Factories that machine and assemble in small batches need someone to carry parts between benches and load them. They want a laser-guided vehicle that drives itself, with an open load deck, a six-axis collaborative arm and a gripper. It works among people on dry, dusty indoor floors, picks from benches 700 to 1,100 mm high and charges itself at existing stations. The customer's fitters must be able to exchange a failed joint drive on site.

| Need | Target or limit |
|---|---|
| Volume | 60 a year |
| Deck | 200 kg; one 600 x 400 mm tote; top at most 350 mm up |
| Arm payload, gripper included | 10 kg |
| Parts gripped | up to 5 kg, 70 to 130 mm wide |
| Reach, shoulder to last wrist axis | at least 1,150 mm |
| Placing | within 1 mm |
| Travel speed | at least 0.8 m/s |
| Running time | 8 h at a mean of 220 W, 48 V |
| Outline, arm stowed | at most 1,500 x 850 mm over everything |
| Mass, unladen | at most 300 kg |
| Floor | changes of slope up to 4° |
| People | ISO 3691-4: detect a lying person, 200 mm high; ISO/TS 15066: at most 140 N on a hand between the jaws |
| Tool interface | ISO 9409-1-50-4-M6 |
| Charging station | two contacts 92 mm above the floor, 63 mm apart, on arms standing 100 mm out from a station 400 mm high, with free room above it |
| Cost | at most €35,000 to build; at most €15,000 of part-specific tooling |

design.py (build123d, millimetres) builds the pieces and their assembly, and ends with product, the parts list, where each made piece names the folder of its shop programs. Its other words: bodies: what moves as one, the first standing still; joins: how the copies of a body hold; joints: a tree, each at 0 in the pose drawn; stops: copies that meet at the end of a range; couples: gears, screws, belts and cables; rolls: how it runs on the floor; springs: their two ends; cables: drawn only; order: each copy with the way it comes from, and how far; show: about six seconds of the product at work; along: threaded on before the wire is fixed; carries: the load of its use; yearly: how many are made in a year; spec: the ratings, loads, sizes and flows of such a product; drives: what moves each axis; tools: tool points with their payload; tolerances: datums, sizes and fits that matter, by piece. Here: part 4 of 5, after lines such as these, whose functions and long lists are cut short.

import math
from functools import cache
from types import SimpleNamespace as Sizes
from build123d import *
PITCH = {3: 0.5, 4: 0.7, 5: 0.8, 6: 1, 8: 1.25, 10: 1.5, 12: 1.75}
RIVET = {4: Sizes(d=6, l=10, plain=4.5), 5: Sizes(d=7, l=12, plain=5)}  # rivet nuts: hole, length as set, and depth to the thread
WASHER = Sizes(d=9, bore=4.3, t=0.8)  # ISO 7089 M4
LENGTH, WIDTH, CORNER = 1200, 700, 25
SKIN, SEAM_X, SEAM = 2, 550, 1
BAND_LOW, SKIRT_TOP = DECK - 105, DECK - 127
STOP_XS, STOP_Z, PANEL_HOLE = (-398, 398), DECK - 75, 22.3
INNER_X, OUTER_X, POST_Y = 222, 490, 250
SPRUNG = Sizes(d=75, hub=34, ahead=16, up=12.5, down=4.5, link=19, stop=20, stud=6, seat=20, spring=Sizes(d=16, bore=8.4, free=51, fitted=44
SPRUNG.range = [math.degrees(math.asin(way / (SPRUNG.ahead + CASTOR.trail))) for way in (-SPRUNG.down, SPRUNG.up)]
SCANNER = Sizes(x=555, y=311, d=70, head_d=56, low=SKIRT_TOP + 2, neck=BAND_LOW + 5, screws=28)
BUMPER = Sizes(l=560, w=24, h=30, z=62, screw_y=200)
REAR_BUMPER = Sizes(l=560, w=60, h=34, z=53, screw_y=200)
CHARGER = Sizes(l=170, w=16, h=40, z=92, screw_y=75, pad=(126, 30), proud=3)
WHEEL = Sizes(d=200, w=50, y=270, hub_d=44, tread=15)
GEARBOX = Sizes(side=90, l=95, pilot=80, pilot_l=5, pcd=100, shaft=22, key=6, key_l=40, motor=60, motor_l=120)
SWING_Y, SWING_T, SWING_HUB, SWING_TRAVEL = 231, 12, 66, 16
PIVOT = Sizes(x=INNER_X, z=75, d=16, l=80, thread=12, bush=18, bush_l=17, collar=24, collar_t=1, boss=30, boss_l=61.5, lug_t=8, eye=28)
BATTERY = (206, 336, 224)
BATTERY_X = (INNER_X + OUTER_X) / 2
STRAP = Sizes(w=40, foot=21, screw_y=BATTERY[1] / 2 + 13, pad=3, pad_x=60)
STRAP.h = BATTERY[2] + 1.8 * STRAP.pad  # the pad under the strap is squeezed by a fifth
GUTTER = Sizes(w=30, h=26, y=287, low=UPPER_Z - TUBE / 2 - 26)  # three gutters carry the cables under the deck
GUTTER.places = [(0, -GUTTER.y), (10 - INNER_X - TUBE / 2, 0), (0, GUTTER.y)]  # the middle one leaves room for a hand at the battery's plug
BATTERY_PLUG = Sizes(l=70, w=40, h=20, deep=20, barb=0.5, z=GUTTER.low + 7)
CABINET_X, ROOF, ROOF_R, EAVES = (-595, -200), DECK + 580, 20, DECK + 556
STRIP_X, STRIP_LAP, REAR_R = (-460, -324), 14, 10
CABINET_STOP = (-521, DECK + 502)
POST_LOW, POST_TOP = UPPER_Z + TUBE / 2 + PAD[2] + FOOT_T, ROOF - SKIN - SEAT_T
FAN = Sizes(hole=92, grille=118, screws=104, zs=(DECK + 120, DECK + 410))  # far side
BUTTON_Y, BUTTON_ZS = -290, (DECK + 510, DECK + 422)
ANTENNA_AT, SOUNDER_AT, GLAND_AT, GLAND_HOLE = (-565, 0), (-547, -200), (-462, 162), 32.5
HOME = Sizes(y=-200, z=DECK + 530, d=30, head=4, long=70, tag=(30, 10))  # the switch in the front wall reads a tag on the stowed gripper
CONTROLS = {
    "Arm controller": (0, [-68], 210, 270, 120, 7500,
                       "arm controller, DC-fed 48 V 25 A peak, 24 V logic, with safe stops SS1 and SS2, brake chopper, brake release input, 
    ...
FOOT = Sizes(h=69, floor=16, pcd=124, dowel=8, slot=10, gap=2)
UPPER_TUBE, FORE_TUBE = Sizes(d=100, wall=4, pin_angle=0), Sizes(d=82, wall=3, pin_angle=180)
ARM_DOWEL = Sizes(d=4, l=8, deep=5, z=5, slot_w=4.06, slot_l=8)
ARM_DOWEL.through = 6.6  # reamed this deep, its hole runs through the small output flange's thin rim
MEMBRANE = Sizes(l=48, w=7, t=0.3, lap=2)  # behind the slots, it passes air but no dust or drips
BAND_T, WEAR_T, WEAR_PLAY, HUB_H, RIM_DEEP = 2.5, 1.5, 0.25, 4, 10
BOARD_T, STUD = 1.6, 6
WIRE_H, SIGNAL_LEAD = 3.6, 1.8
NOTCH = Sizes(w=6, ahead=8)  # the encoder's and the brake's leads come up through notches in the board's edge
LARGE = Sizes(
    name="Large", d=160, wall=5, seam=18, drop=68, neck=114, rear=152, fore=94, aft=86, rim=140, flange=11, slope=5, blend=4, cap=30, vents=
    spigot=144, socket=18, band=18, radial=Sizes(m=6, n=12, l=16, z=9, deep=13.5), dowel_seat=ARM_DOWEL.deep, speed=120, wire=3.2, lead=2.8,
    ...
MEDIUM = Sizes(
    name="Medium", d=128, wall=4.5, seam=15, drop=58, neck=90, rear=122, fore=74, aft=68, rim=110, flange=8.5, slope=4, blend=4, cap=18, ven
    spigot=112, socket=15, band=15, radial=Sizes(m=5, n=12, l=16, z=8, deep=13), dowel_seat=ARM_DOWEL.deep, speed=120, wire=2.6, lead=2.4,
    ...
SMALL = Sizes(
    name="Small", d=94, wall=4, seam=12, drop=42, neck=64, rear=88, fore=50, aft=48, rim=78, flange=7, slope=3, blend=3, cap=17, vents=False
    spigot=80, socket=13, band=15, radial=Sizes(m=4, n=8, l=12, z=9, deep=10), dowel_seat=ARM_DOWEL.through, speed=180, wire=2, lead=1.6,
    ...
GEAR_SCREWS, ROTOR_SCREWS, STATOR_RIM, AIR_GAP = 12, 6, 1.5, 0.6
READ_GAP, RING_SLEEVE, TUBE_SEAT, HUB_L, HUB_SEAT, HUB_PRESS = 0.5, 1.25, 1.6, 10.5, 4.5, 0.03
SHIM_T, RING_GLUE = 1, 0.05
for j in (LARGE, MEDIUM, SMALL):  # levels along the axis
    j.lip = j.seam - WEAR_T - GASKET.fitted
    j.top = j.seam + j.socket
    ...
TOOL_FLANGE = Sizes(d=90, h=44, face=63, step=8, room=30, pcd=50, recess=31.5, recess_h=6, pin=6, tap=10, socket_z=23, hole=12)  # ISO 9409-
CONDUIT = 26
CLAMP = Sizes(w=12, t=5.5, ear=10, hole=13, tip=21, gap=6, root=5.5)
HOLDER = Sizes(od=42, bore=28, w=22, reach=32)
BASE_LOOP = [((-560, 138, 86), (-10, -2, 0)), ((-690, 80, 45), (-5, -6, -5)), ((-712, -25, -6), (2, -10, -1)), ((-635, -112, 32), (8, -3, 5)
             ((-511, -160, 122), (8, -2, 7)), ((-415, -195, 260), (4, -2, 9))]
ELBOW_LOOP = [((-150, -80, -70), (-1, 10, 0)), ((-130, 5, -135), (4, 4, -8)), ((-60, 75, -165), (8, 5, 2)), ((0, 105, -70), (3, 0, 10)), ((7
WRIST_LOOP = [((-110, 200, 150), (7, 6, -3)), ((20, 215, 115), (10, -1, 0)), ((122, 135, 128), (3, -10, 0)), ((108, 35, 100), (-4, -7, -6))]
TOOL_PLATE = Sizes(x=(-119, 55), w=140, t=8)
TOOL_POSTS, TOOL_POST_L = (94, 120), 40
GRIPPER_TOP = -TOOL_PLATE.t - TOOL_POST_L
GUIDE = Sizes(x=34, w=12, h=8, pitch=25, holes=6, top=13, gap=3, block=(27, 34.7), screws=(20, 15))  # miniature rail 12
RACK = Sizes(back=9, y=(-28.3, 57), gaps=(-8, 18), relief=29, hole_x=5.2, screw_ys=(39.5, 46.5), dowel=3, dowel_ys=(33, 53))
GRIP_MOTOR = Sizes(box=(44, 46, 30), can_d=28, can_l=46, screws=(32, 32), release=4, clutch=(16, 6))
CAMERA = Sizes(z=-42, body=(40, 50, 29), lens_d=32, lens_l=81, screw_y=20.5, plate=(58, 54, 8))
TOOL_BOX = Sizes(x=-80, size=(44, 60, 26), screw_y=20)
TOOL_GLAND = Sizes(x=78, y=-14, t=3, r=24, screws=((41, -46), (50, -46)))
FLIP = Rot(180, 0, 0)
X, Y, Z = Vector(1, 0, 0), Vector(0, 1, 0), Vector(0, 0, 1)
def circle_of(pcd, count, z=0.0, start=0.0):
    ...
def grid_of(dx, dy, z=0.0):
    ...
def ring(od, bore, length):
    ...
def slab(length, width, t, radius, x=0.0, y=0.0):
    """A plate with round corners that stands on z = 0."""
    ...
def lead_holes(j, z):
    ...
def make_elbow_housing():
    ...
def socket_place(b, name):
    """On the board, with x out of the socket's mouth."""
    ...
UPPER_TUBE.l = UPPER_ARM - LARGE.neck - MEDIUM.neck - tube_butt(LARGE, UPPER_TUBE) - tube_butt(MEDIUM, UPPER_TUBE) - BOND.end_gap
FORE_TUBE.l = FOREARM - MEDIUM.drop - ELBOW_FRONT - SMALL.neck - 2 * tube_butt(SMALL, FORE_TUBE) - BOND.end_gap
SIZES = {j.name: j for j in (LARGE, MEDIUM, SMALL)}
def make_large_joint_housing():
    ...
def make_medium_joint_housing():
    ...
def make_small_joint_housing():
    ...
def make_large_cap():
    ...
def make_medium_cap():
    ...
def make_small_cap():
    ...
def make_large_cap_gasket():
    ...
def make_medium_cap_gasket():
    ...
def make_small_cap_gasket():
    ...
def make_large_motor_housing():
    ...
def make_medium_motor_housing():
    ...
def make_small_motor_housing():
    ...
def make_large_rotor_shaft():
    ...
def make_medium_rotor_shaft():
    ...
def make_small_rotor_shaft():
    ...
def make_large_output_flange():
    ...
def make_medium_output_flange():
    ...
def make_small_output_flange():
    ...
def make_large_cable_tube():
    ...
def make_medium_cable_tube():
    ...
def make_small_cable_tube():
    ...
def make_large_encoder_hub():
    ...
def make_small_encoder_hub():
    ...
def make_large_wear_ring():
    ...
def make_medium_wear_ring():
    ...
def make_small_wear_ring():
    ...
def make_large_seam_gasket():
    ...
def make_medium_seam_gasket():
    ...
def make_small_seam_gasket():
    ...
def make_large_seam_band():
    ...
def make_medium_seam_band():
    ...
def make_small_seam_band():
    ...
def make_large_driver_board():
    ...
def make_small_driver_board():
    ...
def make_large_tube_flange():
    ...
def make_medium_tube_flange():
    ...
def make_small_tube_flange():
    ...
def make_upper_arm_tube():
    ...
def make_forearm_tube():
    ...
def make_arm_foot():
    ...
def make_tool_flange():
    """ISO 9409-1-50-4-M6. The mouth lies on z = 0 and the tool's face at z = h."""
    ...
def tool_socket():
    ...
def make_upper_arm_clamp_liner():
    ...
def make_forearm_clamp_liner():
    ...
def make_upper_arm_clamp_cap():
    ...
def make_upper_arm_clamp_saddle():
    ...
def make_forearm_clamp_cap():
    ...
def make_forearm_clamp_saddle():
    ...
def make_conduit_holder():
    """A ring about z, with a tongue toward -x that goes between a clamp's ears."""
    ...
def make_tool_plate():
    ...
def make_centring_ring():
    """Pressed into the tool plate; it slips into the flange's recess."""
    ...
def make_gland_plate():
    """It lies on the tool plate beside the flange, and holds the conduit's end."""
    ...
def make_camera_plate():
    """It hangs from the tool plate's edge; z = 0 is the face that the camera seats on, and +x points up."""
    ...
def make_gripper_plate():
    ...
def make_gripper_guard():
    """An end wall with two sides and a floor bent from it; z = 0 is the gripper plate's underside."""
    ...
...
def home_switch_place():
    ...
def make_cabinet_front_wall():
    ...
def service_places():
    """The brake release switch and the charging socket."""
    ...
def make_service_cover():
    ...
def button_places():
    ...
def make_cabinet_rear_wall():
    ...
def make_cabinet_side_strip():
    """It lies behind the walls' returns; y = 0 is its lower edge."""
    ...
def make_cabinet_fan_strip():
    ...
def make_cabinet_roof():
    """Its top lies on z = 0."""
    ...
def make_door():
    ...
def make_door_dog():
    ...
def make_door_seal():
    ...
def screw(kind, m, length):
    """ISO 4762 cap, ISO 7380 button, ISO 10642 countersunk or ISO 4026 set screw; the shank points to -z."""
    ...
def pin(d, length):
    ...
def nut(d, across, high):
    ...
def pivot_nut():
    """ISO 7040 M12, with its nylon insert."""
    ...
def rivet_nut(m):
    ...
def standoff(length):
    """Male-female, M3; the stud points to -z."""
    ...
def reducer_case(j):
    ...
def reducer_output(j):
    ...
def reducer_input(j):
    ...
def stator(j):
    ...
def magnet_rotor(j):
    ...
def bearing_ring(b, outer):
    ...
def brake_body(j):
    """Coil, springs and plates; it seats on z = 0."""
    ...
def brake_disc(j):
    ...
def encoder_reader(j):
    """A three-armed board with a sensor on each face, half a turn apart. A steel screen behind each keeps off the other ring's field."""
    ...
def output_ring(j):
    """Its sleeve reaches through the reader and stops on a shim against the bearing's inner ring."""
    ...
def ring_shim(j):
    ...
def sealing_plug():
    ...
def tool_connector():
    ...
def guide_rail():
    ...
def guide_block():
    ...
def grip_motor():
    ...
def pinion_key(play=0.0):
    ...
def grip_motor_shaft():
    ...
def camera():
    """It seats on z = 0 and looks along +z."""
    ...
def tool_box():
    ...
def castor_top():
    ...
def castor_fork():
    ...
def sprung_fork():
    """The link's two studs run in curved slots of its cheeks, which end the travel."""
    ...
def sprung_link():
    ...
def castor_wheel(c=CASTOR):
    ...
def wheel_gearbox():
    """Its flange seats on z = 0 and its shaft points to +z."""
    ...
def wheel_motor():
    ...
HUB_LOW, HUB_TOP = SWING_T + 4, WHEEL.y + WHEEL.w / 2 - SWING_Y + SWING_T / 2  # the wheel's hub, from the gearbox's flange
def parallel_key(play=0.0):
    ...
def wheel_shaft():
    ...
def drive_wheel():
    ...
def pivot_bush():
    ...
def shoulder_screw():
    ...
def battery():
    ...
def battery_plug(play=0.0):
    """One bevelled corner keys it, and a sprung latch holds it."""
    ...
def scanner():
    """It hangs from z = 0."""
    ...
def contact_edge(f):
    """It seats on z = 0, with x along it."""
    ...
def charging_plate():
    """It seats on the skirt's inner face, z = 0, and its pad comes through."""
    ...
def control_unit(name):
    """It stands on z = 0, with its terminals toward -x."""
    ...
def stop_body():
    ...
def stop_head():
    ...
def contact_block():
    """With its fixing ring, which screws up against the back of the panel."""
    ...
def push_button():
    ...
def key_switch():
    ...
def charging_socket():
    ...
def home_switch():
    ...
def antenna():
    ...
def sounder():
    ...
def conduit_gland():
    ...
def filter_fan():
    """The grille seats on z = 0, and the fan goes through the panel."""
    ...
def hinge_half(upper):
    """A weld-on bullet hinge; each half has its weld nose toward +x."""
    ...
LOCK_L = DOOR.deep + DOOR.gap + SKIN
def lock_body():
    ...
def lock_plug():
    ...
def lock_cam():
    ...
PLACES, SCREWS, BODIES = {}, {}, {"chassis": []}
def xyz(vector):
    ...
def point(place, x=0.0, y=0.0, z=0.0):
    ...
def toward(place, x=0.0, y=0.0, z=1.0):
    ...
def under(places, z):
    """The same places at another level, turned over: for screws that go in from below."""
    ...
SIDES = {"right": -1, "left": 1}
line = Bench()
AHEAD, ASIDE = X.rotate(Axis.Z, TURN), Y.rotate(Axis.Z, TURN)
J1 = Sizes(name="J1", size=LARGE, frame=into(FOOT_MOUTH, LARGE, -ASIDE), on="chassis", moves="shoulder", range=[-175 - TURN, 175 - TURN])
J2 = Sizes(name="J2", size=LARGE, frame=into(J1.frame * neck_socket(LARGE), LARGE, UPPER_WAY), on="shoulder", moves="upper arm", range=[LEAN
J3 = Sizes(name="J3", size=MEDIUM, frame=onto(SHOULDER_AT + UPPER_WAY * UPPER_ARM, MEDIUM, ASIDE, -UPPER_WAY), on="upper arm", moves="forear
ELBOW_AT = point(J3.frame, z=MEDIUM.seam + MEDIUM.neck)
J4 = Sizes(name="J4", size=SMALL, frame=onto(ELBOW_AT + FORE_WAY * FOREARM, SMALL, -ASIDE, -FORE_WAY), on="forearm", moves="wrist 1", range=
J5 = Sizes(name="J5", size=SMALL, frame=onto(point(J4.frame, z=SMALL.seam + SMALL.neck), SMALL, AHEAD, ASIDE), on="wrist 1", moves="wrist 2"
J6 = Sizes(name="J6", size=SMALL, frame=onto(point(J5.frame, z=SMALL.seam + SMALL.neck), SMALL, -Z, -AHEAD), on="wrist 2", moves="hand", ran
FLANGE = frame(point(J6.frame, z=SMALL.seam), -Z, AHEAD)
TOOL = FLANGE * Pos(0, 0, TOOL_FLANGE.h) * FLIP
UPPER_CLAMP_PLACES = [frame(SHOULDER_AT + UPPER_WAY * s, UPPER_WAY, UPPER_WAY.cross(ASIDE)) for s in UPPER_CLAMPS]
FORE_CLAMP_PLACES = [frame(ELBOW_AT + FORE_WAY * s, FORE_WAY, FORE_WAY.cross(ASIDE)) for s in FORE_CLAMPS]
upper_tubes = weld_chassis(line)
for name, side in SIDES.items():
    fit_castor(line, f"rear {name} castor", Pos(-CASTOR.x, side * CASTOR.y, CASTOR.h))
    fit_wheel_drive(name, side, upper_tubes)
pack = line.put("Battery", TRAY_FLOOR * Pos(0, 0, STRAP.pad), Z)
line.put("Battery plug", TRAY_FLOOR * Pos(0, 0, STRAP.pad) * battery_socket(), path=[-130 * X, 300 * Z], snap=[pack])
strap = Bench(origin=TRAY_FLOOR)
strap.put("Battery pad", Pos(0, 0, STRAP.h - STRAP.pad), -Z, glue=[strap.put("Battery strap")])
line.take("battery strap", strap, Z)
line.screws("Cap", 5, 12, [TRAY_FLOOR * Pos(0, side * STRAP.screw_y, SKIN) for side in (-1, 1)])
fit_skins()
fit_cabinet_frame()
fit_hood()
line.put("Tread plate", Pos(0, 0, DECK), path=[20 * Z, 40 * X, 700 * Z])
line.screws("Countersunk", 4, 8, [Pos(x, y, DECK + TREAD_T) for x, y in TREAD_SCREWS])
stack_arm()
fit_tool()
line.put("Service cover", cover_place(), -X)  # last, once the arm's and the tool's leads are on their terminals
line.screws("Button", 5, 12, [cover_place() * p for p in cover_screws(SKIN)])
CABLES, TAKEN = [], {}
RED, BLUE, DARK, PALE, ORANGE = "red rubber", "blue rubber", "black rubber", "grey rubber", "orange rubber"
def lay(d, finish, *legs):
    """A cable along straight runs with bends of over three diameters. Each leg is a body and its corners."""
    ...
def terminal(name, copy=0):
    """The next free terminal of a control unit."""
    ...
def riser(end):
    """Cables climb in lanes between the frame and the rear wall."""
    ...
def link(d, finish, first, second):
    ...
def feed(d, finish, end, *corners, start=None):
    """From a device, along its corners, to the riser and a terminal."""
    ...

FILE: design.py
def wire_vehicle():
    plug_x, plug_z, skirt_x = BATTERY_X - BATTERY[0] / 2 + BATTERY_PLUG.deep - BATTERY_PLUG.l, GUTTER.low + SKIN, LENGTH / 2
    inboard, clear = -OUTER_X + 60, BAND_LOW + 18  # low cables rise here, to pass over the rear skirt's upstand
    for y, d, finish, to in ((7.4, 9, RED, "Fuse block"), (-1.8, 9, DARK, "Fuse block"), (-9, 5, PALE, "Navigation computer")):
        feed(d, finish, terminal(to), (plug_x, y, BATTERY_PLUG.z))
    feed(10, ORANGE, terminal("Contactor", 2), (SKIN + CHARGER.w - skirt_x, 0, CHARGER.z), (inboard, 0, CHARGER.z), (inboard, 100, clear))
    link(9, ORANGE, terminal("Contactor", 2), terminal("Fuse block"))
    link(4, PALE, terminal("Safety controller"), terminal("Contactor", 2))
    link(9, RED, terminal("Fuse block"), terminal("Contactor", 1))
    link(9, RED, terminal("Contactor", 0), terminal("Contactor", 1))
    link(9, RED, terminal("Contactor", 0), terminal("Drive fuses"))
    for _ in range(2):  # one lead to each side of the contact
        link(4, RED, terminal("Contactor", 0), terminal("Pre-charge unit"))
    link(4, PALE, terminal("Safety controller"), terminal("Pre-charge unit"))
    link(6, PALE, terminal("Fuse block"), terminal("DC converter"))
    link(6, PALE, terminal("DC converter"), terminal("Circuit protector"))
    link(4, PALE, terminal("Circuit protector"), terminal("Rescue battery"))
    link(5, PALE, terminal("Circuit protector"), terminal("Safety controller"))  # the gripper's own channel, to its relay contact
    release, socket = [[point(place, z=-deep) for deep in (30, 150)] for place in service_places()]
    feed(9, ORANGE, terminal("Fuse block"), *socket)
    feed(4, PALE, terminal("Rescue battery"), *release)
    for load in (("Wheel servo drive", 0), ("Wheel servo drive", 1), ("Arm controller", 0)):
        link(6, RED, terminal("Drive fuses"), terminal(*load))
        link(6, DARK, terminal("Fuse block"), terminal(*load))
        link(4, PALE, terminal("Safety controller"), terminal(*load))
        link(4, PALE, terminal("Circuit protector"), terminal(*load))
        link(5, BLUE, terminal("Navigation computer"), terminal(*load))
        feed(4, PALE, terminal(*load), *release)
    for load in ("Navigation computer", "Safety controller", "Wireless unit"):
        link(5, PALE, terminal("Circuit protector"), terminal(load))
    link(5, BLUE, terminal("Navigation computer"), terminal("Wireless unit"))
    link(5, BLUE, terminal("Navigation computer"), terminal("Safety controller"))
    for copy, (name, side) in enumerate(SIDES.items()):
        link(4, PALE, terminal("Safety controller"), terminal("Contactor", copy))
        link(5, BLUE, terminal("Safety controller"), terminal("Wheel servo drive", copy))
        plug_y = SWING_Y - SWING_T / 2 - GEARBOX.l - GEARBOX.motor_l + 40
        for d, finish, y in ((8, ORANGE, side * (plug_y + 10)), (6, BLUE, side * (plug_y - 10))):
            feed(d, finish, terminal("Wheel servo drive", copy), (-INNER_X + 70, y, WHEEL.d / 2), (-INNER_X + 70, y, clear),
                 start=(f"{name} swing arm", (-GEARBOX.motor / 2 - 14, y, WHEEL.d / 2)))
        back, gutter = side * (WIDTH / 2 - 47), side * (GUTTER.y - 8)
        feed(5, PALE, terminal("Safety controller"), (STOP_XS[0], back, STOP_Z), (STOP_XS[0], side * 200, STOP_Z))
        feed(5, PALE, terminal("Safety controller"), (STOP_XS[1], back, STOP_Z), (STOP_XS[1], gutter, STOP_Z), (300, gutter, plug_z + 2.8), (-300, gutter, plug_z + 2.8), (-300, side * 185, STOP_Z))
        feed(5, PALE, terminal("Safety controller"), *[(CABINET_STOP[0], y, CABINET_STOP[1]) for y in (back, side * 200)])
    for place, to in zip(button_places(), ("Fuse block", "Safety controller")):  # start, and reset
        feed(4, PALE, terminal(to), point(place, z=-30), point(place, z=-45), (CABINET_X[0] + 45, BUTTON_Y + 50, place.position.Z - 40))
    high = plug_z + 3.3
    for off, finish, to in ((16, PALE, "Safety controller"), (23, BLUE, "Wireless unit")):  # each scanner's supply and safety outputs, and its Ethernet
        rim, lane = math.sqrt(SCANNER.d ** 2 / 4 - off ** 2), off - SCANNER.y
        feed(6, finish, terminal(to), (SCANNER.x - rim, lane, high), (off - 340, lane, high), (off - 340, -150 - off, high))
        feed(6, finish, terminal(to), (off - SCANNER.x, SCANNER.y - rim, high), (off - SCANNER.x, 200, high))
    rise, lane = OUTER_X + 5, -STRAP.screw_y - 20
    feed(4, DARK, terminal("Safety controller"), (skirt_x, 0, BUMPER.z), (rise, 0, BUMPER.z), (rise, 0, high), (rise, lane, high), (100, lane, high), (-INNER_X, -110, high))
    feed(4, DARK, terminal("Safety controller"), (-skirt_x, 0, REAR_BUMPER.z), (inboard + 20, 0, REAR_BUMPER.z), (inboard + 20, -130, clear))
    feed(5, PALE, terminal("Safety controller"), point(home_switch_place(), z=-HOME.long))
    for z in FAN.zs:
        feed(5, PALE, terminal("Circuit protector"), (sum(STRIP_X) / 2, WIDTH / 2 - SKIN - 36, z), (sum(STRIP_X) / 2, POST_Y + 40, z), (-OUTER_X - 40, POST_Y + 40, z), (-OUTER_X - 40, POST_Y - 10, z - 30))
    for d, at, deep, to in ((3, ANTENNA_AT, 13, "Wireless unit"), (5, SOUNDER_AT, 30, "Safety controller")):
        feed(d, DARK, terminal(to), (*at, ROOF - deep), (*at, ROOF - 45))
    for y, finish, to in ((-5, BLUE, "Wireless unit"), (5, PALE, "Safety controller")):  # on into the conduit
        feed(6, finish, terminal(to), (GLAND_AT[0], GLAND_AT[1] + y, ROOF), (GLAND_AT[0], GLAND_AT[1] + y, POST_TOP - 16))


def at_board(j, socket, k=0, ahead=0.0):
    """A wire's end in the mouth of its socket, or a point ahead of it, in the joint's own frame."""
    board = Pos(0, 0, j.board_z) * FLIP
    return point(board * socket_place(j.board, socket), ahead, k * j.board.sockets[socket][3] / 2, BOARD_T + WIRE_H)


def by_neck(axis, k, d):
    """From the board over its flat, along the motor and into the neck. k is -1 or 1 for the supply and 0 for the bus."""
    j, socket = axis.size, "neck power" if k else "neck bus"
    end = at_board(j, socket, k)
    aside, lane = end.Y - 0.3 * at_board(j, socket).Y, (d + 0.3) * (k if k < 0 else 1 - k)
    edge = Vector(math.sqrt(j.pass_x ** 2 - aside ** 2), aside, end.Z)
    return [point(axis.frame, *p) for p in (end, edge, edge + 4.5 * d * Z, (j.pass_x, lane, -j.drop - 4.5 * d), (j.pass_x, lane, -j.drop))]


def by_tube(axis, k, d, supply="tube power"):
    """From the board through its hole and the hollow shaft: the corners on the housing's side, and the one at the output."""
    j = axis.size
    end = at_board(j, supply if k else "tube bus", k)
    lane = (X * 0.65 * d).rotate(Axis.Z, 180 + 120 * k)
    return [point(axis.frame, *p) for p in (end, lane + Z * end.Z, lane + Z * j.tube_end)], point(axis.frame, *(lane + Z * (j.top + HUB_H)))


def wire_arm():
    for k, finish in ((1, RED), (-1, DARK), (0, BLUE)):
        inner, out = by_tube(J1, k, LARGE.wire)
        low, end = Vector(out.X, out.Y, POST_TOP - 22), terminal("Arm controller")
        lay(LARGE.wire, finish, ("shoulder", *inner), ("chassis", out, low, riser(low), riser(end), end))
        for tube_axis, tube_body, neck_axis, neck_body in ((J2, "upper arm", J1, "shoulder"), (J4, "forearm", J5, "wrist 1"), (J5, "wrist 1", J6, "wrist 2")):
            d = tube_axis.size.wire
            inner, out = by_tube(tube_axis, k, d)
            neck = by_neck(neck_axis, k, d)
            inner[-2:] = [p + (neck[-1] - out) - toward(tube_axis.frame) * (neck[-1] - out).dot(toward(tube_axis.frame)) for p in inner[-2:]]
            lay(d, finish, (tube_body, *inner), (neck_body, neck[-1] - toward(tube_axis.frame) * (3.2 * d + 1), *neck[::-1]))
        lay(MEDIUM.wire, finish, ("upper arm", *by_neck(J2, k, MEDIUM.wire), *by_neck(J3, k, MEDIUM.wire)[::-1]))
        inner, out = by_tube(J3, k, SMALL.wire, "wrist power")
        lay(SMALL.wire, finish, ("upper arm", *inner), ("forearm", out, out + ASIDE * (MEDIUM.neck - MEDIUM.socket - HUB_H + 3 * k), *by_neck(J4, k, SMALL.wire)[::-1]))
    inner, out = by_tube(J6, 0, SMALL.wire)
    lay(SMALL.wire, BLUE, ("wrist 2", *inner), ("hand", point(FLANGE, z=SMALL.socket), point(FLANGE, z=TOOL_FLANGE.socket_z), point(FLANGE * tool_socket(), z=-7)))
    for axis, body in ((J1, "shoulder"), (J2, "upper arm"), (J3, "upper arm"), (J4, "forearm"), (J5, "wrist 1"), (J6, "wrist 2")):
        j = axis.size
        leads = []
        for k, hole in zip((2, 0, -2), lead_holes(j, 0)):  # each phase ends in a bare ferrule, which passes its hole in the cup
            hole, over = hole.position, at_board(j, "motor", k, 3.2 * j.lead)
            leads.append((j.lead, ORANGE, [hole + Z * (j.stack - j.motor.stack - j.motor.end), hole + Z * (j.back - 4), over + 4.5 * j.lead * Z, over, at_board(j, "motor", k)]))
        for socket, finish, r, z in (("brake", PALE, j.brake.od / 2, j.back - j.brake.h + 3), ("encoder", BLUE, j.ring.od / 2 + 2, j.reader - BOARD_T / 2)):
            over = at_board(j, socket, ahead=NOTCH.ahead)
            out = Vector(over.X, over.Y)
            leads.append((SIGNAL_LEAD, finish, [out.normalized() * r + Z * z, out + Z * z, over, at_board(j, socket)]))
        for d, finish, corners in leads:
            lay(d, finish, (body, *[point(axis.frame, *p) for p in corners]))


def hang_conduit():
    """It carries the camera's and the gripper's leads, with a slack loop at the base, the elbow and the wrist."""
    aimed = lambda ahead, aside, up: AHEAD * ahead + ASIDE * aside + Z * up
    loop = lambda body, origin, rows: [(body, origin + aimed(*at), aimed(*way)) for at, way in rows]
    held = lambda body, tube, places: [(body, point(p, tube.d / 2 + CLAMP.hole + HOLDER.reach, 0, z), toward(p)) for p in places for z in (-HOLDER.w / 2, HOLDER.w / 2)]
    gland = TOOL * Pos(TOOL_GLAND.x, TOOL_GLAND.y, TOOL_GLAND.t)
    stops = [("chassis", Vector(*GLAND_AT, ROOF + z), Z) for z in (-8, 10)]
    stops += [("chassis", Vector(at) + ROOF * Z, Vector(way)) for at, way in BASE_LOOP]
    stops += held("upper arm", UPPER_TUBE, UPPER_CLAMP_PLACES) + loop("upper arm", ELBOW_AT, ELBOW_LOOP)
    stops += held("forearm", FORE_TUBE, FORE_CLAMP_PLACES) + loop("forearm", TOOL.position, WRIST_LOOP[:1]) + loop("wrist 1", TOOL.position, WRIST_LOOP[1:])
    stops += [("hand", point(gland, z=z), -Z) for z in (10, -8)]
    CABLES.append({"d": CONDUIT, "finish": DARK, "through": [[body, xyz(at), xyz(way.normalized())] for body, at, way in stops]})


def wire_tool():
    h, box_y, box_x, camera_x = TOOL_GLAND, TOOL_BOX.size[1] / 2, TOOL_BOX.x, TOOL_PLATE.x[0] + CAMERA.plate[2] + 1 + CAMERA.body[0]
    out_y, socket_z, motor_z = TOOL_PLATE.w / 2 + 14, TOOL_FLANGE.h - TOOL_FLANGE.socket_z, GRIPPER_TOP + GRIP_MOTOR.box[2] / 2
    for d, corners in (
        (5, [(h.x, h.y - 5, 0), (h.x, h.y - 5, -26), (h.x - 40, -40, -26), (-30, -40, -26), (camera_x + 20, -10, CAMERA.z + 4), (camera_x, -10, CAMERA.z + 4)]),
        (5, [(h.x, h.y + 5, 0), (h.x, h.y + 5, -26), (h.x, out_y, -26), (box_x + 30, out_y, 16), (box_x + 10, out_y - 24, 16), (box_x + 10, box_y, 16)]),
        (4, [(0, -TOOL_FLANGE.d / 2 - 8, socket_z), (0, -68, socket_z), (box_x, -68, 16), (box_x, -box_y, 16)]),
        (4, [(0, GRIP_MOTOR.box[1] / 2 + GRIP_MOTOR.can_l, motor_z), (0, out_y + 4, motor_z), (box_x - 10, out_y + 4, 16), (box_x - 10, box_y, 16)]),
    ):
        lay(d, DARK, ("hand", *[point(TOOL, *p) for p in corners]))


wire_vehicle()
wire_arm()
hang_conduit()
wire_tool()


# ======== What each piece is

STEEL, ALLOY, CASTING, SHEET_ALLOY = "mild steel S235", "aluminium 6061-T6", "aluminium A356", "aluminium 5052-H32"
YELLOW, GREY, BLACK, TURQUOISE, BRIGHT = "#e8be0c paint", "dark grey paint", "black paint", "#52bccf paint", "aluminium"
EACH_SIZE = lambda *names: [f"{size} {name}" for name in names for size in SIZES]
MADE = [
    (STEEL, GREY, ["Lower rail", "Upper rail", "Lower cross tube", "Upper cross tube", "End tube", "Chassis post", "Castor plate", "Battery tray", "Cable gutter", "Pivot lug",
                   "Scanner plate", "Cabinet pad", "Swing arm", "Pivot boss", "Castor seat", "Arm seat", "Cabinet post", "Cabinet foot", "Shelf runner", "Skirt tab", "Lifting boss"]),
    (STEEL, YELLOW, ["Side skirt", "Front skirt", "Rear skirt", "Skirt ledge", "Deck plate", "Band side", "Band end", "Cabinet front wall", "Cabinet rear wall",
                     "Cabinet side strip", "Cabinet fan strip", "Cabinet roof", "Roof gable", "Door", "Door dog", "Service cover"]),
    (STEEL, "zinc steel", ["Battery strap", "Lower shelf", "Middle shelf", "Upper shelf", "Scanner yoke", "Scanner bracket"]),
    (STEEL, "blackened steel", ["Gland plate"]),
    ("steel C45", "blackened steel", EACH_SIZE("rotor shaft") + ["Large encoder hub", "Small encoder hub", "Pinion", "Rack"]),
    (CASTING, BLACK, EACH_SIZE("joint housing") + ["Elbow housing"]),  # heat treated to T6 at the foundry
    (ALLOY, BRIGHT, EACH_SIZE("motor housing", "output flange", "tube flange") + [
        "Arm foot", "Upper arm tube", "Forearm tube", "Tool flange", "Tool plate", "Centring ring", "Camera plate", "Gripper plate", "End stop", "Jaw carrier", "Jaw finger"]),
    (ALLOY, BRIGHT, ["Upper arm clamp cap", "Upper arm clamp saddle", "Forearm clamp cap", "Forearm clamp saddle"]),
    (SHEET_ALLOY, BRIGHT, ["Tread plate", "Gripper guard"]),
    ("stainless steel 304", "steel", EACH_SIZE("cable tube")),
    ("PA12", TURQUOISE, EACH_SIZE("cap")),
    ("PA12", "black plastic", ["Conduit holder"]),
    ("acetal (POM)", "black plastic", EACH_SIZE("wear ring")),
    ("rubber NBR", "black rubber", EACH_SIZE("seam band") + ["Upper arm clamp liner", "Forearm clamp liner", "Rubber stop", "Battery pad", "Jaw pad"]),
    ("foam", "black rubber", EACH_SIZE("cap gasket", "seam gasket") + ["Door seal"]),
    ("FR4", "#1d6b3a plastic", ["Large driver board", "Small driver board"]),
]
PIECES = {name: {"folder": name.lower().replace(" ", "_"), "material": material, "finish": finish} for material, finish, names in MADE for name in names}
PIECES["Large foot band"] = {**PIECES["Large seam band"], "finish": "#b9b9b6 plastic"}
PIECES["Band tab"] = {**PIECES["Skirt tab"], "finish": YELLOW}


def threads(m, deep, places, male=False, pitch=None):
    return [{"male": male, "d": m, "pitch": pitch or PITCH[m], "from": xyz(p.position), "to": xyz(point(p, z=-deep))} for p in places]


def buy(name, sold_as, material, finish, grams, tapped_holes=None):
    PIECES[name] = {"bought": sold_as, "material": material, "finish": finish, "grams": grams, **({"threads": tapped_holes} if tapped_holes else {})}


HERE = [Location()]
STANDARDS = {"Cap": "ISO4762", "Button": "ISO7380", "Countersunk": "ISO10642", "Set": "ISO4026"}
PIECES |= {name: {"bought": f"{STANDARDS[kind]} M{m}x{length}"} for name, (kind, m, length) in SCREWS.items()}
PIECES |= {"Washer M4": {"bought": "ISO7089 M4"}, "Pivot nut": {"bought": "ISO7040 M12"}, "Foot dowel": {"bought": "ISO2338 8x24"}, "Tool dowel": {"bought": "ISO2338 6x14"},
           "Arm dowel": {"bought": f"ISO2338 {ARM_DOWEL.d}x{ARM_DOWEL.l}"}, "Rack dowel": {"bought": f"ISO2338 {RACK.dowel}x16"}}
for j in SIZES.values():
    g, m, n = j.gear, j.motor, j.name
    reducer = f"strain wave reducer, lightweight hollow unit size {g.size}, {g.series} series, {g.ratio} to 1, {g.rated} N m, bore {g.bore}, sealed, with crossed roller output bearing"
    buy(f"{n} reducer case", reducer, "steel", "steel", g.grams[0])
    buy(f"{n} reducer output", reducer, "steel", "steel", g.grams[1], threads(g.m, 1.5 * g.m, circle_of(g.out_pcd, g.out_n, g.face)))
    buy(f"{n} reducer input", reducer, "steel", "steel", g.grams[2], threads(g.in_m, 4.5, under(circle_of(g.in_pcd, ROTOR_SCREWS), j.input)))
    motor = f"frameless torque motor {m.od} x {m.stack}, bore {m.bore}, 48 V, {m.torque} N m, {m.rpm} rpm"
    buy(f"{n} stator", motor, "steel", "copper", m.grams[0])
    buy(f"{n} magnet rotor", motor, "steel", "steel", m.grams[1])
    brake = f"spring brake {j.brake.od} x {j.brake.h}, {j.brake.torque} N m, 24 V"
    buy(f"{n} brake", brake, "steel", "zinc steel", j.brake.grams[0])
    buy(f"{n} brake disc", brake, "steel", "blackened steel", j.brake.grams[1])
    PIECES |= {f"Bearing {b.name} {which} ring": {"bought": f"BEARING {b.name}"} for b in (j.bearing, j.tube.bearing) for which in ("inner", "outer")}
    for length in j.posts:
        buy(f"Standoff M3x{length}", f"hex standoff M3 x {length}, male and female", "brass", "brass", round(0.2 * length, 1),
            threads(3, STUD, HERE, True) + threads(3, STUD, [Pos(0, 0, length)]))
for j in (LARGE, SMALL):
    buy(f"{j.name} encoder reader", f"magnetic encoder reader for two rings of {j.ring.od}, 19 bit, 3.3 V", "FR4", "green paint", round(j.ring.od / 4))
    buy(f"{j.name} motor encoder ring", f"magnetic encoder ring {j.ring.od} x {j.ring.seat}, absolute", "steel", "blackened steel", round((j.ring.od ** 2 - j.ring.seat ** 2) * j.ring.h / 180))
    buy(f"{j.name} output encoder ring", f"magnetic encoder ring {j.ring.od} x {j.tube.bearing.d} on a sleeve, absolute", "steel", "blackened steel", round(j.ring.od * j.ring.h / 5))
    buy(f"{j.name} ring shim", f"inner ring shim {j.tube.bearing.d} x {j.tube.bearing.d + 2 * RING_SLEEVE} x {SHIM_T}, from a set of 0.1 to 2", "steel", "steel", j.tube.bearing.d / 32)
buy("Reader shim", f"shim ring DIN 988 3 x 6 x {SHIM_T}, from a set of 0.1 to 2", "steel", "steel", 0.17)
buy("Vent membrane", f"self-adhesive vent membrane {MEMBRANE.l} x {MEMBRANE.w}, water-repellent polyester", "PET", "black plastic", 0.1)
buy("Sealing plug", f"sealing plug for a hole of {TOOL_FLANGE.hole}", "HDPE", "black plastic", 0.4)
for name, unit in CONTROLS.items():
    buy(name, unit[6], "aluminium", "grey paint", unit[5])
CASTOR_UNIT = "swivel castor with flush axle, wheel 80 x 32 in polyurethane, 108 high, 200 kg"
SPRUNG_UNIT = ("sprung swivel castor, wheel 75 x 32 in polyurethane, 108 high under 320 N, 150 kg, with a trailing link on two springs "
               f"{SPRUNG.spring.d} x {SPRUNG.spring.free} free length of 24.5 N/mm")
WHEEL_UNIT = "servo gear motor 48 V 400 W with encoder, holding brake and planetary gearbox 30 to 1, 35 N m at 100 rpm"
GRIP_UNIT = "worm gear servo motor 24 V 20 W, self-locking, with hand release, slip clutch set to 2 N m within 10 % and encoder on the shaft, 30 rpm"
STOP_UNIT = "low emergency stop button with yellow collar, hole 22, twist release, 2 NC"
LOCK_UNIT = "cam lock 16 mm, quarter turn"
panel_thread = lambda d, long: threads(d, long - 0.5, [Pos(0, 0, -0.5)], True, 1.5)
for m, n in RIVET.items():
    buy(f"Rivet nut M{m}", f"knurled rivet nut M{m}, flush head, grip to 3", "steel", "zinc steel", round(m * m / 13, 1), threads(m, n.l - n.plain, [Pos(0, 0, -n.plain)]))
buy("Castor plate and race", CASTOR_UNIT, "steel", "zinc steel", 260)
buy("Castor fork", CASTOR_UNIT, "steel", "zinc steel", 300)
buy("Castor wheel", CASTOR_UNIT, "polyurethane", "#9a2f22 plastic", 180)
buy("Sprung castor plate and race", SPRUNG_UNIT, "steel", "zinc steel", 260)
buy("Sprung castor fork", SPRUNG_UNIT, "steel", "zinc steel", 340)
buy("Sprung castor link", SPRUNG_UNIT, "steel", "zinc steel", 150)
buy("Sprung castor wheel", SPRUNG_UNIT, "polyurethane", "#9a2f22 plastic", 160)
buy("Castor spring", SPRUNG_UNIT, "spring steel", "blue paint", 24)
buy("Wheel gearbox", WHEEL_UNIT, "steel", "blackened steel", 2900, threads(6, 14, circle_of(GEARBOX.pcd, 4, 0, 45)))
buy("Wheel motor", WHEEL_UNIT, "aluminium", "black paint", 1700)
buy("Wheel shaft", WHEEL_UNIT, "steel", "steel", 450, threads(8, 19, [Pos(0, 0, HUB_TOP - 2)]))
buy("Drive wheel", "drive wheel 200 x 50, polyurethane on cast iron, bore 22 with keyway, 800 kg", "polyurethane", "#8a4a22 plastic", 4300)
buy("Parallel key", "parallel key DIN 6885 A 6 x 6 x 40", "steel", "steel", 11)
buy("Pinion key", "parallel key DIN 6885 A 2 x 2 x 14", "steel", "steel", 0.4)
buy("Shaft end washer", "shaft end washer 32 x 9 x 3", "steel", "zinc steel", 17)
buy("Pivot bush", "flanged plain bearing 16 x 18 x 17, steel with PTFE lining", "steel", "bronze", 8)
buy("Pivot screw", "shoulder screw ISO 7379 16 x 80, M12", "steel", "blackened steel", 175, threads(12, 18, [Pos(0, 0, -PIVOT.l)], True))
buy("Battery", "lithium iron phosphate battery 48 V 48 Ah with protection board, thermistor and fuse", "steel", "#24406e paint", 25000)
buy("Battery plug", "battery plug 75 A, two poles and four signal pins, keyed, with sprung latch", "PA6", "grey plastic", 70)
buy("Laser scanner", "safety laser scanner 270 degrees with Ethernet, 24 V 4 W", "PC", "black plastic", 450, threads(4, 8, grid_of(SCANNER.screws, SCANNER.screws)))
for name, f, grams in (("Contact edge", BUMPER, 420), ("Rear contact edge", REAR_BUMPER, 700)):
    buy(name, f"safety contact edge {f.l} long and {f.w} deep on its rail, two channels", "rubber", "black rubber", grams,
        threads(5, 10, under([Pos(side * f.screw_y, 0, 0) for side in (-1, 1)], 0)))
buy("Charging plate", "charging contact plate, two poles, 60 A", "PA6", "black rubber", 300, threads(5, 10, [Pos(side * CHARGER.screw_y, 0, 0) for side in (-1, 1)]))
buy("Home switch", "RFID safety switch M30, 24 V, two safety outputs, on within 10 and off beyond 25", "PA6", "yellow plastic", 90, panel_thread(HOME.d, HOME.long))
buy("Home tag", "coded tag 30 x 10 for an RFID safety switch, for use on metal", "ABS", "black plastic", 9)
buy("Stop button", STOP_UNIT, "PA6", "#e2a012 plastic", 18, panel_thread(22, 13))
buy("Stop button head", STOP_UNIT, "PA6", "red plastic", 9)
buy("Stop contact block", STOP_UNIT, "PA6", "grey plastic", 32, threads(22, 12, [Pos(0, 0, -SKIN)], pitch=1.5))
buy("Push button", "push button 22 mm, 1 NO, 60 V DC 1 A", "PA6", "#b5402a plastic", 25, panel_thread(22, 30))
buy("Brake release switch", "key switch 22 mm, three positions, spring return to the middle, 3 NO, 24 V 3 A", "zinc", "chrome", 60, panel_thread(22, 30))
buy("Charging socket", "charging socket 22 mm, two poles, 48 V 25 A, touch-proof, with cap", "PA6", "black plastic", 35, panel_thread(22, 30))
buy("Antenna", "puck antenna 2.4 and 5 GHz, panel mount", "ABS", "white plastic", 60, panel_thread(22, 13))
buy("Sounder", "panel sounder 22 mm, 24 V 0.5 W", "PA6", "#3a3026 plastic", 20, panel_thread(22, 30))
buy("Conduit gland", "conduit gland M32 x 1.5 with strain relief", "PA6", "black plastic", 22, panel_thread(32, 11))
for name, d, pitch in (("Panel nut", 22, 1.5), ("Home switch nut", HOME.d, 1.5), ("Gland nut", 32, 1.5), ("Lock nut", 16, 1)):
    buy(name, f"panel nut M{d} x {pitch}", "brass", "steel", d // 3, threads(d, 4, [Pos(0, 0, 4)], pitch=pitch))
buy("Filter fan", "filter fan 92 mm, 24 V 3 W, with finger guard", "ABS", "grey plastic", 220)
buy("Hinge pin half", "weld-on lift-off hinge 12 x 60, pin half", "steel", YELLOW, 32)
buy("Hinge socket half", "weld-on lift-off hinge 12 x 60, socket half", "steel", YELLOW, 25)
buy("Lock body", LOCK_UNIT, "zinc", "chrome", 20, threads(16, LOCK_L - 1, [Pos(0, 0, -0.5)], True, 1))
buy("Lock plug", LOCK_UNIT, "zinc", "chrome", 11, threads(4, 7, under(HERE, -LOCK_L)))
buy("Lock cam", "cam 24 for a cam lock", "steel", "zinc steel", 8)
buy("Tool socket", "panel socket M8, 4 poles", "brass", "steel", 6, threads(8, 7, HERE, True, 1))
buy("Tool junction box", "junction box with gripper driver, 24 V 3 A, two M8 and two M12 sockets", "aluminium", "white plastic", 110,
    threads(4, 10, under([Pos(0, side * TOOL_BOX.screw_y, 0) for side in (-1, 1)], 0)))
buy("Camera", "machine vision camera with 25 mm lens, power over Ethernet, 4 W", "aluminium", "black paint", 210, threads(3, 6, [Pos(0, side * CAMERA.screw_y, 0) for side in (-1, 1)]))
buy("Gripper servo", GRIP_UNIT, "aluminium", "blackened steel", 330, threads(4, 8, under(grid_of(*GRIP_MOTOR.screws), 0)))
buy("Gripper servo shaft", GRIP_UNIT, "steel", "steel", 13)
buy("Gripper post", "hex spacer M5 x 40, tapped through", "steel", "zinc steel", 11, threads(5, TOOL_POST_L, [Pos(0, 0, TOOL_POST_L)]))
buy("Guide rail", "miniature profile rail size 12, 150 long", "steel", "steel", 97)
buy("Guide carriage", "carriage for miniature profile rail size 12", "steel", "steel", 34, threads(3, 3.5, under(grid_of(*GUIDE.screws), -GUIDE.top)))


# The cable tube's seats in the output flange and the bearing are finish turned and gauged, so that each press fit holds
TOLERANCES = {f"{j.name} cable tube": {"features": [{"at": [j.tube.bearing.d / 2, 0, z], "size": "js6"} for z in (j.hub_end + j.tube.bearing.w / 2, j.top)]} for j in SIZES.values()}
TOLERANCES["together"] = [["Upper arm tube", "Large tube flange"], ["Upper arm tube", "Medium tube flange"], ["Forearm tube", "Small tube flange"]]


def copies(name, piece):
    return [place * piece for place in PLACES[name]]


if __name__ == "__main__":
    assembly = Compound(children=[
        *copies("Lower rail", make_lower_rail()),  # Lower rail
        *copies("Lower cross tube", make_lower_cross_tube()),  # Lower cross tube
        *copies("Castor plate", make_castor_plate()),  # Castor plate
        *copies("End tube", make_end_tube()),  # End tube
        *copies("Lifting boss", make_lifting_boss()),  # Lifting boss
        *copies("Battery tray", make_battery_tray()),  # Battery tray
        *copies("Pivot lug", make_pivot_lug()),  # Pivot lug
        *copies("Chassis post", make_chassis_post()),  # Chassis post
        *copies("Upper cross tube", make_upper_cross_tube()),  # Upper cross tube
        *copies("Upper rail", make_upper_rail()),  # Upper rail
        *copies("Cable gutter", make_cable_gutter()),  # Cable gutter
        *copies("Scanner plate", make_scanner_plate()),  # Scanner plate
        *copies("Cabinet pad", make_cabinet_pad()),  # Cabinet pad
        *copies("Skirt tab", make_skirt_tab()),  # Skirt tab
        *copies("Rivet nut M5", rivet_nut(5)),  # Rivet nut M5
        *copies("Battery pad", make_battery_pad()),  # Battery pad
        *copies("Castor plate and race", castor_top()),  # Castor plate and race
        *copies("Castor fork", castor_fork()),  # Castor fork
        *copies("Castor wheel", castor_wheel()),  # Castor wheel
        *copies("Rubber stop", make_rubber_stop()),  # Rubber stop
        *copies("Swing arm", make_swing_arm()),  # Swing arm
        *copies("Pivot boss", make_pivot_boss()),  # Pivot boss
        *copies("Castor seat", make_castor_seat()),  # Castor seat
        *copies("Sprung castor plate and race", castor_top()),  # Sprung castor plate and race
        *copies("Sprung castor fork", sprung_fork()),  # Sprung castor fork
        *copies("Sprung castor link", sprung_link()),  # Sprung castor link
        *copies("Sprung castor wheel", castor_wheel(SPRUNG)),  # Sprung castor wheel
        *copies("Castor spring", ring(SPRUNG.spring.d, SPRUNG.spring.bore, SPRUNG.spring.fitted)),  # Castor spring
        *copies("Pivot bush", pivot_bush()),  # Pivot bush
        *copies("Wheel gearbox", wheel_gearbox()),  # Wheel gearbox
        *copies("Wheel motor", wheel_motor()),  # Wheel motor
        *copies("Wheel shaft", wheel_shaft()),  # Wheel shaft
        *copies("Parallel key", parallel_key()),  # Parallel key
        *copies("Drive wheel", drive_wheel()),  # Drive wheel
        *copies("Shaft end washer", ring(32, 9, 3)),  # Shaft end washer
        *copies("Pivot screw", shoulder_screw()),  # Pivot screw
        *copies("Pivot nut", pivot_nut()),  # Pivot nut
        *copies("Battery", battery()),  # Battery
        *copies("Battery plug", battery_plug()),  # Battery plug
        *copies("Battery strap", make_battery_strap()),  # Battery strap
        *copies("Laser scanner", scanner()),  # Laser scanner
        *copies("Scanner bracket", make_scanner_bracket()),  # Scanner bracket
        *copies("Scanner yoke", make_scanner_yoke()),  # Scanner yoke
        *copies("Washer M4", ring(WASHER.d, WASHER.bore, WASHER.t)),  # Washer M4
        *copies("Side skirt", make_side_skirt()),  # Side skirt
        *copies("Front skirt", make_front_skirt()),  # Front skirt
        *copies("Skirt ledge", make_skirt_ledge()),  # Skirt ledge
        *copies("Contact edge", contact_edge(BUMPER)),  # Contact edge
        *copies("Rear skirt", make_rear_skirt()),  # Rear skirt
        *copies("Rear contact edge", contact_edge(REAR_BUMPER)),  # Rear contact edge
        *copies("Charging plate", charging_plate()),  # Charging plate
        *copies("Deck plate", make_deck_plate()),  # Deck plate
        *copies("Band side", make_band_side()),  # Band side
        *copies("Band tab", make_skirt_tab()),  # Band tab
        *copies("Band end", make_band_end()),  # Band end
        *copies("Stop button", stop_body()),  # Stop button
        *copies("Stop button head", stop_head()),  # Stop button head
        *copies("Stop contact block", contact_block()),  # Stop contact block
        *copies("Arm seat", make_arm_seat()),  # Arm seat
        *copies("Cabinet post", make_cabinet_post()),  # Cabinet post
        *copies("Shelf runner", make_shelf_runner()),  # Shelf runner
        *copies("Cabinet foot", make_cabinet_foot()),  # Cabinet foot

        *copies("Foot dowel", pin(FOOT.dowel, 24)),  # Foot dowel
        *copies("Arm foot", make_arm_foot()),  # Arm foot
        *copies("Lower shelf", make_lower_shelf()),  # Lower shelf
        *copies("Rivet nut M4", rivet_nut(4)),  # Rivet nut M4
        *copies("Arm controller", control_unit("Arm controller")),  # Arm controller
        *copies("DC converter", control_unit("DC converter")),  # DC converter
        *copies("Circuit protector", control_unit("Circuit protector")),  # Circuit protector
        *copies("Pre-charge unit", control_unit("Pre-charge unit")),  # Pre-charge unit
        *copies("Rescue battery", control_unit("Rescue battery")),  # Rescue battery
        *copies("Middle shelf", make_middle_shelf()),  # Middle shelf
        *copies("Drive fuses", control_unit("Drive fuses")),  # Drive fuses
        *copies("Wheel servo drive", control_unit("Wheel servo drive")),  # Wheel servo drive
        *copies("Contactor", control_unit("Contactor")),  # Contactor
        *copies("Fuse block", control_unit("Fuse block")),  # Fuse block
        *copies("Upper shelf", make_upper_shelf()),  # Upper shelf
        *copies("Navigation computer", control_unit("Navigation computer")),  # Navigation computer
        *copies("Safety controller", control_unit("Safety controller")),  # Safety controller
        *copies("Wireless unit", control_unit("Wireless unit")),  # Wireless unit
        *copies("Cabinet rear wall", make_cabinet_rear_wall()),  # Cabinet rear wall
        *copies("Cabinet side strip", make_cabinet_side_strip()),  # Cabinet side strip
        *copies("Cabinet fan strip", make_cabinet_fan_strip()),  # Cabinet fan strip
        *copies("Cabinet roof", make_cabinet_roof()),  # Cabinet roof
        *copies("Roof gable", make_roof_gable()),  # Roof gable
        *copies("Hinge pin half", hinge_half(False)),  # Hinge pin half
        *copies("Door seal", make_door_seal()),  # Door seal
        *copies("Filter fan", filter_fan()),  # Filter fan
        *copies("Antenna", antenna()),  # Antenna
        *copies("Panel nut", nut(22, 27, 4)),  # Panel nut
        *copies("Sounder", sounder()),  # Sounder
        *copies("Conduit gland", conduit_gland()),  # Conduit gland
        *copies("Gland nut", nut(32, 36, 4)),  # Gland nut
        *copies("Push button", push_button()),  # Push button
        *copies("Brake release switch", key_switch()),  # Brake release switch
        *copies("Charging socket", charging_socket()),  # Charging socket
        *copies("Service cover", make_service_cover()),  # Service cover
        *copies("Cabinet front wall", make_cabinet_front_wall()),  # Cabinet front wall
        *copies("Home switch", home_switch()),  # Home switch
        *copies("Home switch nut", nut(HOME.d, 36, 4)),  # Home switch nut
        *copies("Door", make_door()),  # Door
        *copies("Door dog", make_door_dog()),  # Door dog
        *copies("Hinge socket half", hinge_half(True)),  # Hinge socket half
        *copies("Lock body", lock_body()),  # Lock body
        *copies("Lock plug", lock_plug()),  # Lock plug
        *copies("Lock nut", nut(16, 19, 4)),  # Lock nut
        *copies("Lock cam", lock_cam()),  # Lock cam
        *copies("Tread plate", make_tread_plate()),  # Tread plate
        *copies("Large reducer case", reducer_case(LARGE)),  # Large reducer case
        *copies("Large reducer output", reducer_output(LARGE)),  # Large reducer output
        *copies("Large reducer input", reducer_input(LARGE)),  # Large reducer input
        *copies("Large rotor shaft", make_large_rotor_shaft()),  # Large rotor shaft
        *copies("Large magnet rotor", magnet_rotor(LARGE)),  # Large magnet rotor
        *copies("Bearing 6805 inner ring", bearing_ring(LARGE.bearing, False)),  # Bearing 6805 inner ring
        *copies("Bearing 6805 outer ring", bearing_ring(LARGE.bearing, True)),  # Bearing 6805 outer ring
        *copies("Large motor housing", make_large_motor_housing()),  # Large motor housing
        *copies("Large stator", stator(LARGE)),  # Large stator
        *copies("Large joint housing", make_large_joint_housing()),  # Large joint housing
        *copies("Large wear ring", make_large_wear_ring()),  # Large wear ring
        *copies("Large seam gasket", make_large_seam_gasket()),  # Large seam gasket
        *copies("Large output flange", make_large_output_flange()),  # Large output flange
        *copies("Large cable tube", make_large_cable_tube()),  # Large cable tube
        *copies("Arm dowel", pin(ARM_DOWEL.d, ARM_DOWEL.l)),  # Arm dowel
        *copies("Large brake", brake_body(LARGE)),  # Large brake
        *copies("Large brake disc", brake_disc(LARGE)),  # Large brake disc
        *copies("Large encoder hub", make_large_encoder_hub()),  # Large encoder hub
        *copies("Large motor encoder ring", ring(LARGE.ring.od, LARGE.ring.seat, LARGE.ring.h)),  # Large motor encoder ring
        *copies("Standoff M3x25", standoff(25)),  # Standoff M3x25
        *copies("Large encoder reader", encoder_reader(LARGE)),  # Large encoder reader
        *copies("Standoff M3x30", standoff(30)),  # Standoff M3x30
        *copies("Large output encoder ring", output_ring(LARGE)),  # Large output encoder ring
        *copies("Large ring shim", ring_shim(LARGE)),  # Large ring shim
        *copies("Reader shim", ring(6, 3.1, SHIM_T)),  # Reader shim
        *copies("Large driver board", make_large_driver_board()),  # Large driver board
        *copies("Large foot band", make_large_seam_band()),  # Large foot band
        *copies("Large seam band", make_large_seam_band()),  # Large seam band
        *copies("Upper arm tube", make_upper_arm_tube()),  # Upper arm tube
        *copies("Upper arm clamp liner", make_upper_arm_clamp_liner()),  # Upper arm clamp liner
        *copies("Large tube flange", make_large_tube_flange()),  # Large tube flange
        *copies("Medium tube flange", make_medium_tube_flange()),  # Medium tube flange
        *copies("Medium reducer case", reducer_case(MEDIUM)),  # Medium reducer case
        *copies("Medium reducer output", reducer_output(MEDIUM)),  # Medium reducer output
        *copies("Medium reducer input", reducer_input(MEDIUM)),  # Medium reducer input
        *copies("Medium rotor shaft", make_medium_rotor_shaft()),  # Medium rotor shaft
        *copies("Medium magnet rotor", magnet_rotor(MEDIUM)),  # Medium magnet rotor
        *copies("Medium motor housing", make_medium_motor_housing()),  # Medium motor housing
        *copies("Medium stator", stator(MEDIUM)),  # Medium stator
        *copies("Medium joint housing", make_medium_joint_housing()),  # Medium joint housing
        *copies("Medium wear ring", make_medium_wear_ring()),  # Medium wear ring
        *copies("Medium seam gasket", make_medium_seam_gasket()),  # Medium seam gasket
        *copies("Medium output flange", make_medium_output_flange()),  # Medium output flange
        *copies("Medium cable tube", make_medium_cable_tube()),  # Medium cable tube
        *copies("Medium brake", brake_body(MEDIUM)),  # Medium brake
        *copies("Medium brake disc", brake_disc(MEDIUM)),  # Medium brake disc
        *copies("Standoff M3x10", standoff(10)),  # Standoff M3x10
        *copies("Medium seam band", make_medium_seam_band()),  # Medium seam band
        *copies("Elbow housing", make_elbow_housing()),  # Elbow housing
        *copies("Forearm tube", make_forearm_tube()),  # Forearm tube
        *copies("Forearm clamp liner", make_forearm_clamp_liner()),  # Forearm clamp liner
        *copies("Small tube flange", make_small_tube_flange()),  # Small tube flange
        *copies("Small seam band", make_small_seam_band()),  # Small seam band
        *copies("Small reducer case", reducer_case(SMALL)),  # Small reducer case
        *copies("Small reducer output", reducer_output(SMALL)),  # Small reducer output
        *copies("Small reducer input", reducer_input(SMALL)),  # Small reducer input
        *copies("Small rotor shaft", make_small_rotor_shaft()),  # Small rotor shaft
        *copies("Small magnet rotor", magnet_rotor(SMALL)),  # Small magnet rotor
        *copies("Bearing 6803 inner ring", bearing_ring(SMALL.bearing, False)),  # Bearing 6803 inner ring
        *copies("Bearing 6803 outer ring", bearing_ring(SMALL.bearing, True)),  # Bearing 6803 outer ring
        *copies("Small motor housing", make_small_motor_housing()),  # Small motor housing
        *copies("Small stator", stator(SMALL)),  # Small stator
        *copies("Small joint housing", make_small_joint_housing()),  # Small joint housing
        *copies("Small wear ring", make_small_wear_ring()),  # Small wear ring
        *copies("Small seam gasket", make_small_seam_gasket()),  # Small seam gasket
        *copies("Small output flange", make_small_output_flange()),  # Small output flange
        *copies("Small cable tube", make_small_cable_tube()),  # Small cable tube
        *copies("Small brake", brake_body(SMALL)),  # Small brake
        *copies("Small brake disc", brake_disc(SMALL)),  # Small brake disc
        *copies("Small encoder hub", make_small_encoder_hub()),  # Small encoder hub
        *copies("Small motor encoder ring", ring(SMALL.ring.od, SMALL.ring.seat, SMALL.ring.h)),  # Small motor encoder ring
        *copies("Bearing 6801 inner ring", bearing_ring(SMALL.tube.bearing, False)),  # Bearing 6801 inner ring
        *copies("Bearing 6801 outer ring", bearing_ring(SMALL.tube.bearing, True)),  # Bearing 6801 outer ring
        *copies("Standoff M3x18", standoff(18)),  # Standoff M3x18
        *copies("Small encoder reader", encoder_reader(SMALL)),  # Small encoder reader
        *copies("Standoff M3x8", standoff(8)),  # Standoff M3x8
        *copies("Small output encoder ring", output_ring(SMALL)),  # Small output encoder ring
        *copies("Small ring shim", ring_shim(SMALL)),  # Small ring shim
        *copies("Small driver board", make_small_driver_board()),  # Small driver board
        *copies("Tool flange", make_tool_flange()),  # Tool flange
        *copies("Sealing plug", sealing_plug()),  # Sealing plug
        *copies("Tool socket", tool_connector()),  # Tool socket
        *copies("Large cap", make_large_cap()),  # Large cap
        *copies("Large cap gasket", make_large_cap_gasket()),  # Large cap gasket
        *copies("Medium cap", make_medium_cap()),  # Medium cap
        *copies("Medium cap gasket", make_medium_cap_gasket()),  # Medium cap gasket
        *copies("Small cap", make_small_cap()),  # Small cap
        *copies("Small cap gasket", make_small_cap_gasket()),  # Small cap gasket
        *copies("Vent membrane", slab(MEMBRANE.l, MEMBRANE.w, MEMBRANE.t, 1)),  # Vent membrane
        *copies("Upper arm clamp saddle", make_upper_arm_clamp_saddle()),  # Upper arm clamp saddle
        *copies("Upper arm clamp cap", make_upper_arm_clamp_cap()),  # Upper arm clamp cap
        *copies("Conduit holder", make_conduit_holder()),  # Conduit holder
        *copies("Forearm clamp saddle", make_forearm_clamp_saddle()),  # Forearm clamp saddle
        *copies("Forearm clamp cap", make_forearm_clamp_cap()),  # Forearm clamp cap
        *copies("Tool plate", make_tool_plate()),  # Tool plate
        *copies("Centring ring", make_centring_ring()),  # Centring ring
        *copies("Tool dowel", pin(TOOL_FLANGE.pin, 14)),  # Tool dowel
        *copies("Tool junction box", tool_box()),  # Tool junction box
        *copies("Camera plate", make_camera_plate()),  # Camera plate
        *copies("Camera", camera()),  # Camera
        *copies("Gland plate", make_gland_plate()),  # Gland plate
        *copies("Gripper servo", grip_motor()),  # Gripper servo
        *copies("Gripper servo shaft", grip_motor_shaft()),  # Gripper servo shaft
        *copies("Pinion key", pinion_key()),  # Pinion key
        *copies("Pinion", make_pinion()),  # Pinion
        *copies("Gripper plate", make_gripper_plate()),  # Gripper plate
        *copies("Gripper post", nut(5, 8, TOOL_POST_L)),  # Gripper post
        *copies("Guide rail", guide_rail()),  # Guide rail
        *copies("Guide carriage", guide_block()),  # Guide carriage
        *copies("End stop", make_end_stop()),  # End stop
        *copies("Jaw carrier", make_jaw_carrier()),  # Jaw carrier
        *copies("Rack dowel", pin(RACK.dowel, 16)),  # Rack dowel
        *copies("Rack", make_rack()),  # Rack
        *copies("Jaw finger", make_jaw_finger()),  # Jaw finger
        *copies("Jaw pad", make_jaw_pad()),  # Jaw pad
        *copies("Gripper guard", make_gripper_guard()),  # Gripper guard
        *copies("Home tag", pin(*HOME.tag)),  # Home tag
        *copies("Button screw M3x8, thread lock", screw("Button", 3, 8)),  # Button screw M3x8, thread lock
        *copies("Button screw M4x20", screw("Button", 4, 20)),  # Button screw M4x20
        *copies("Button screw M5x10, thread lock", screw("Button", 5, 10)),  # Button screw M5x10, thread lock
        *copies("Button screw M5x12, thread lock", screw("Button", 5, 12)),  # Button screw M5x12, thread lock
        *copies("Cap screw M10x20, thread lock", screw("Cap", 10, 20)),  # Cap screw M10x20, thread lock
        *copies("Cap screw M10x35, thread lock", screw("Cap", 10, 35)),  # Cap screw M10x35, thread lock
        *copies("Cap screw M3x10", screw("Cap", 3, 10)),  # Cap screw M3x10
        *copies("Cap screw M3x12, thread lock", screw("Cap", 3, 12)),  # Cap screw M3x12, thread lock
        *copies("Cap screw M3x16, thread lock", screw("Cap", 3, 16)),  # Cap screw M3x16, thread lock
        *copies("Cap screw M3x30, thread lock", screw("Cap", 3, 30)),  # Cap screw M3x30, thread lock
        *copies("Cap screw M3x25, thread lock", screw("Cap", 3, 25)),  # Cap screw M3x25, thread lock
        *copies("Cap screw M3x6, thread lock", screw("Cap", 3, 6)),  # Cap screw M3x6, thread lock
        *copies("Cap screw M3x8, thread lock", screw("Cap", 3, 8)),  # Cap screw M3x8, thread lock
        *copies("Cap screw M4x10, thread lock", screw("Cap", 4, 10)),  # Cap screw M4x10, thread lock
        *copies("Cap screw M4x10", screw("Cap", 4, 10)),  # Cap screw M4x10
        *copies("Cap screw M4x12, thread lock", screw("Cap", 4, 12)),  # Cap screw M4x12, thread lock
        *copies("Cap screw M4x16, thread lock", screw("Cap", 4, 16)),  # Cap screw M4x16, thread lock
        *copies("Cap screw M4x20, thread lock", screw("Cap", 4, 20)),  # Cap screw M4x20, thread lock
        *copies("Cap screw M4x30, thread lock", screw("Cap", 4, 30)),  # Cap screw M4x30, thread lock
        *copies("Cap screw M4x8, thread lock", screw("Cap", 4, 8)),  # Cap screw M4x8, thread lock
        *copies("Cap screw M5x12, thread lock", screw("Cap", 5, 12)),  # Cap screw M5x12, thread lock
        *copies("Cap screw M5x16, thread lock", screw("Cap", 5, 16)),  # Cap screw M5x16, thread lock
        *copies("Cap screw M5x25, thread lock", screw("Cap", 5, 25)),  # Cap screw M5x25, thread lock
        *copies("Cap screw M6x16, thread lock", screw("Cap", 6, 16)),  # Cap screw M6x16, thread lock
        *copies("Cap screw M6x25, thread lock", screw("Cap", 6, 25)),  # Cap screw M6x25, thread lock
        *copies("Cap screw M8x12, thread lock", screw("Cap", 8, 12)),  # Cap screw M8x12, thread lock
        *copies("Cap screw M8x20, thread lock", screw("Cap", 8, 20)),  # Cap screw M8x20, thread lock
        *copies("Countersunk screw M4x12, thread lock", screw("Countersunk", 4, 12)),  # Countersunk screw M4x12, thread lock
        *copies("Countersunk screw M4x16, thread lock", screw("Countersunk", 4, 16)),  # Countersunk screw M4x16, thread lock
        *copies("Countersunk screw M4x8, thread lock", screw("Countersunk", 4, 8)),  # Countersunk screw M4x8, thread lock
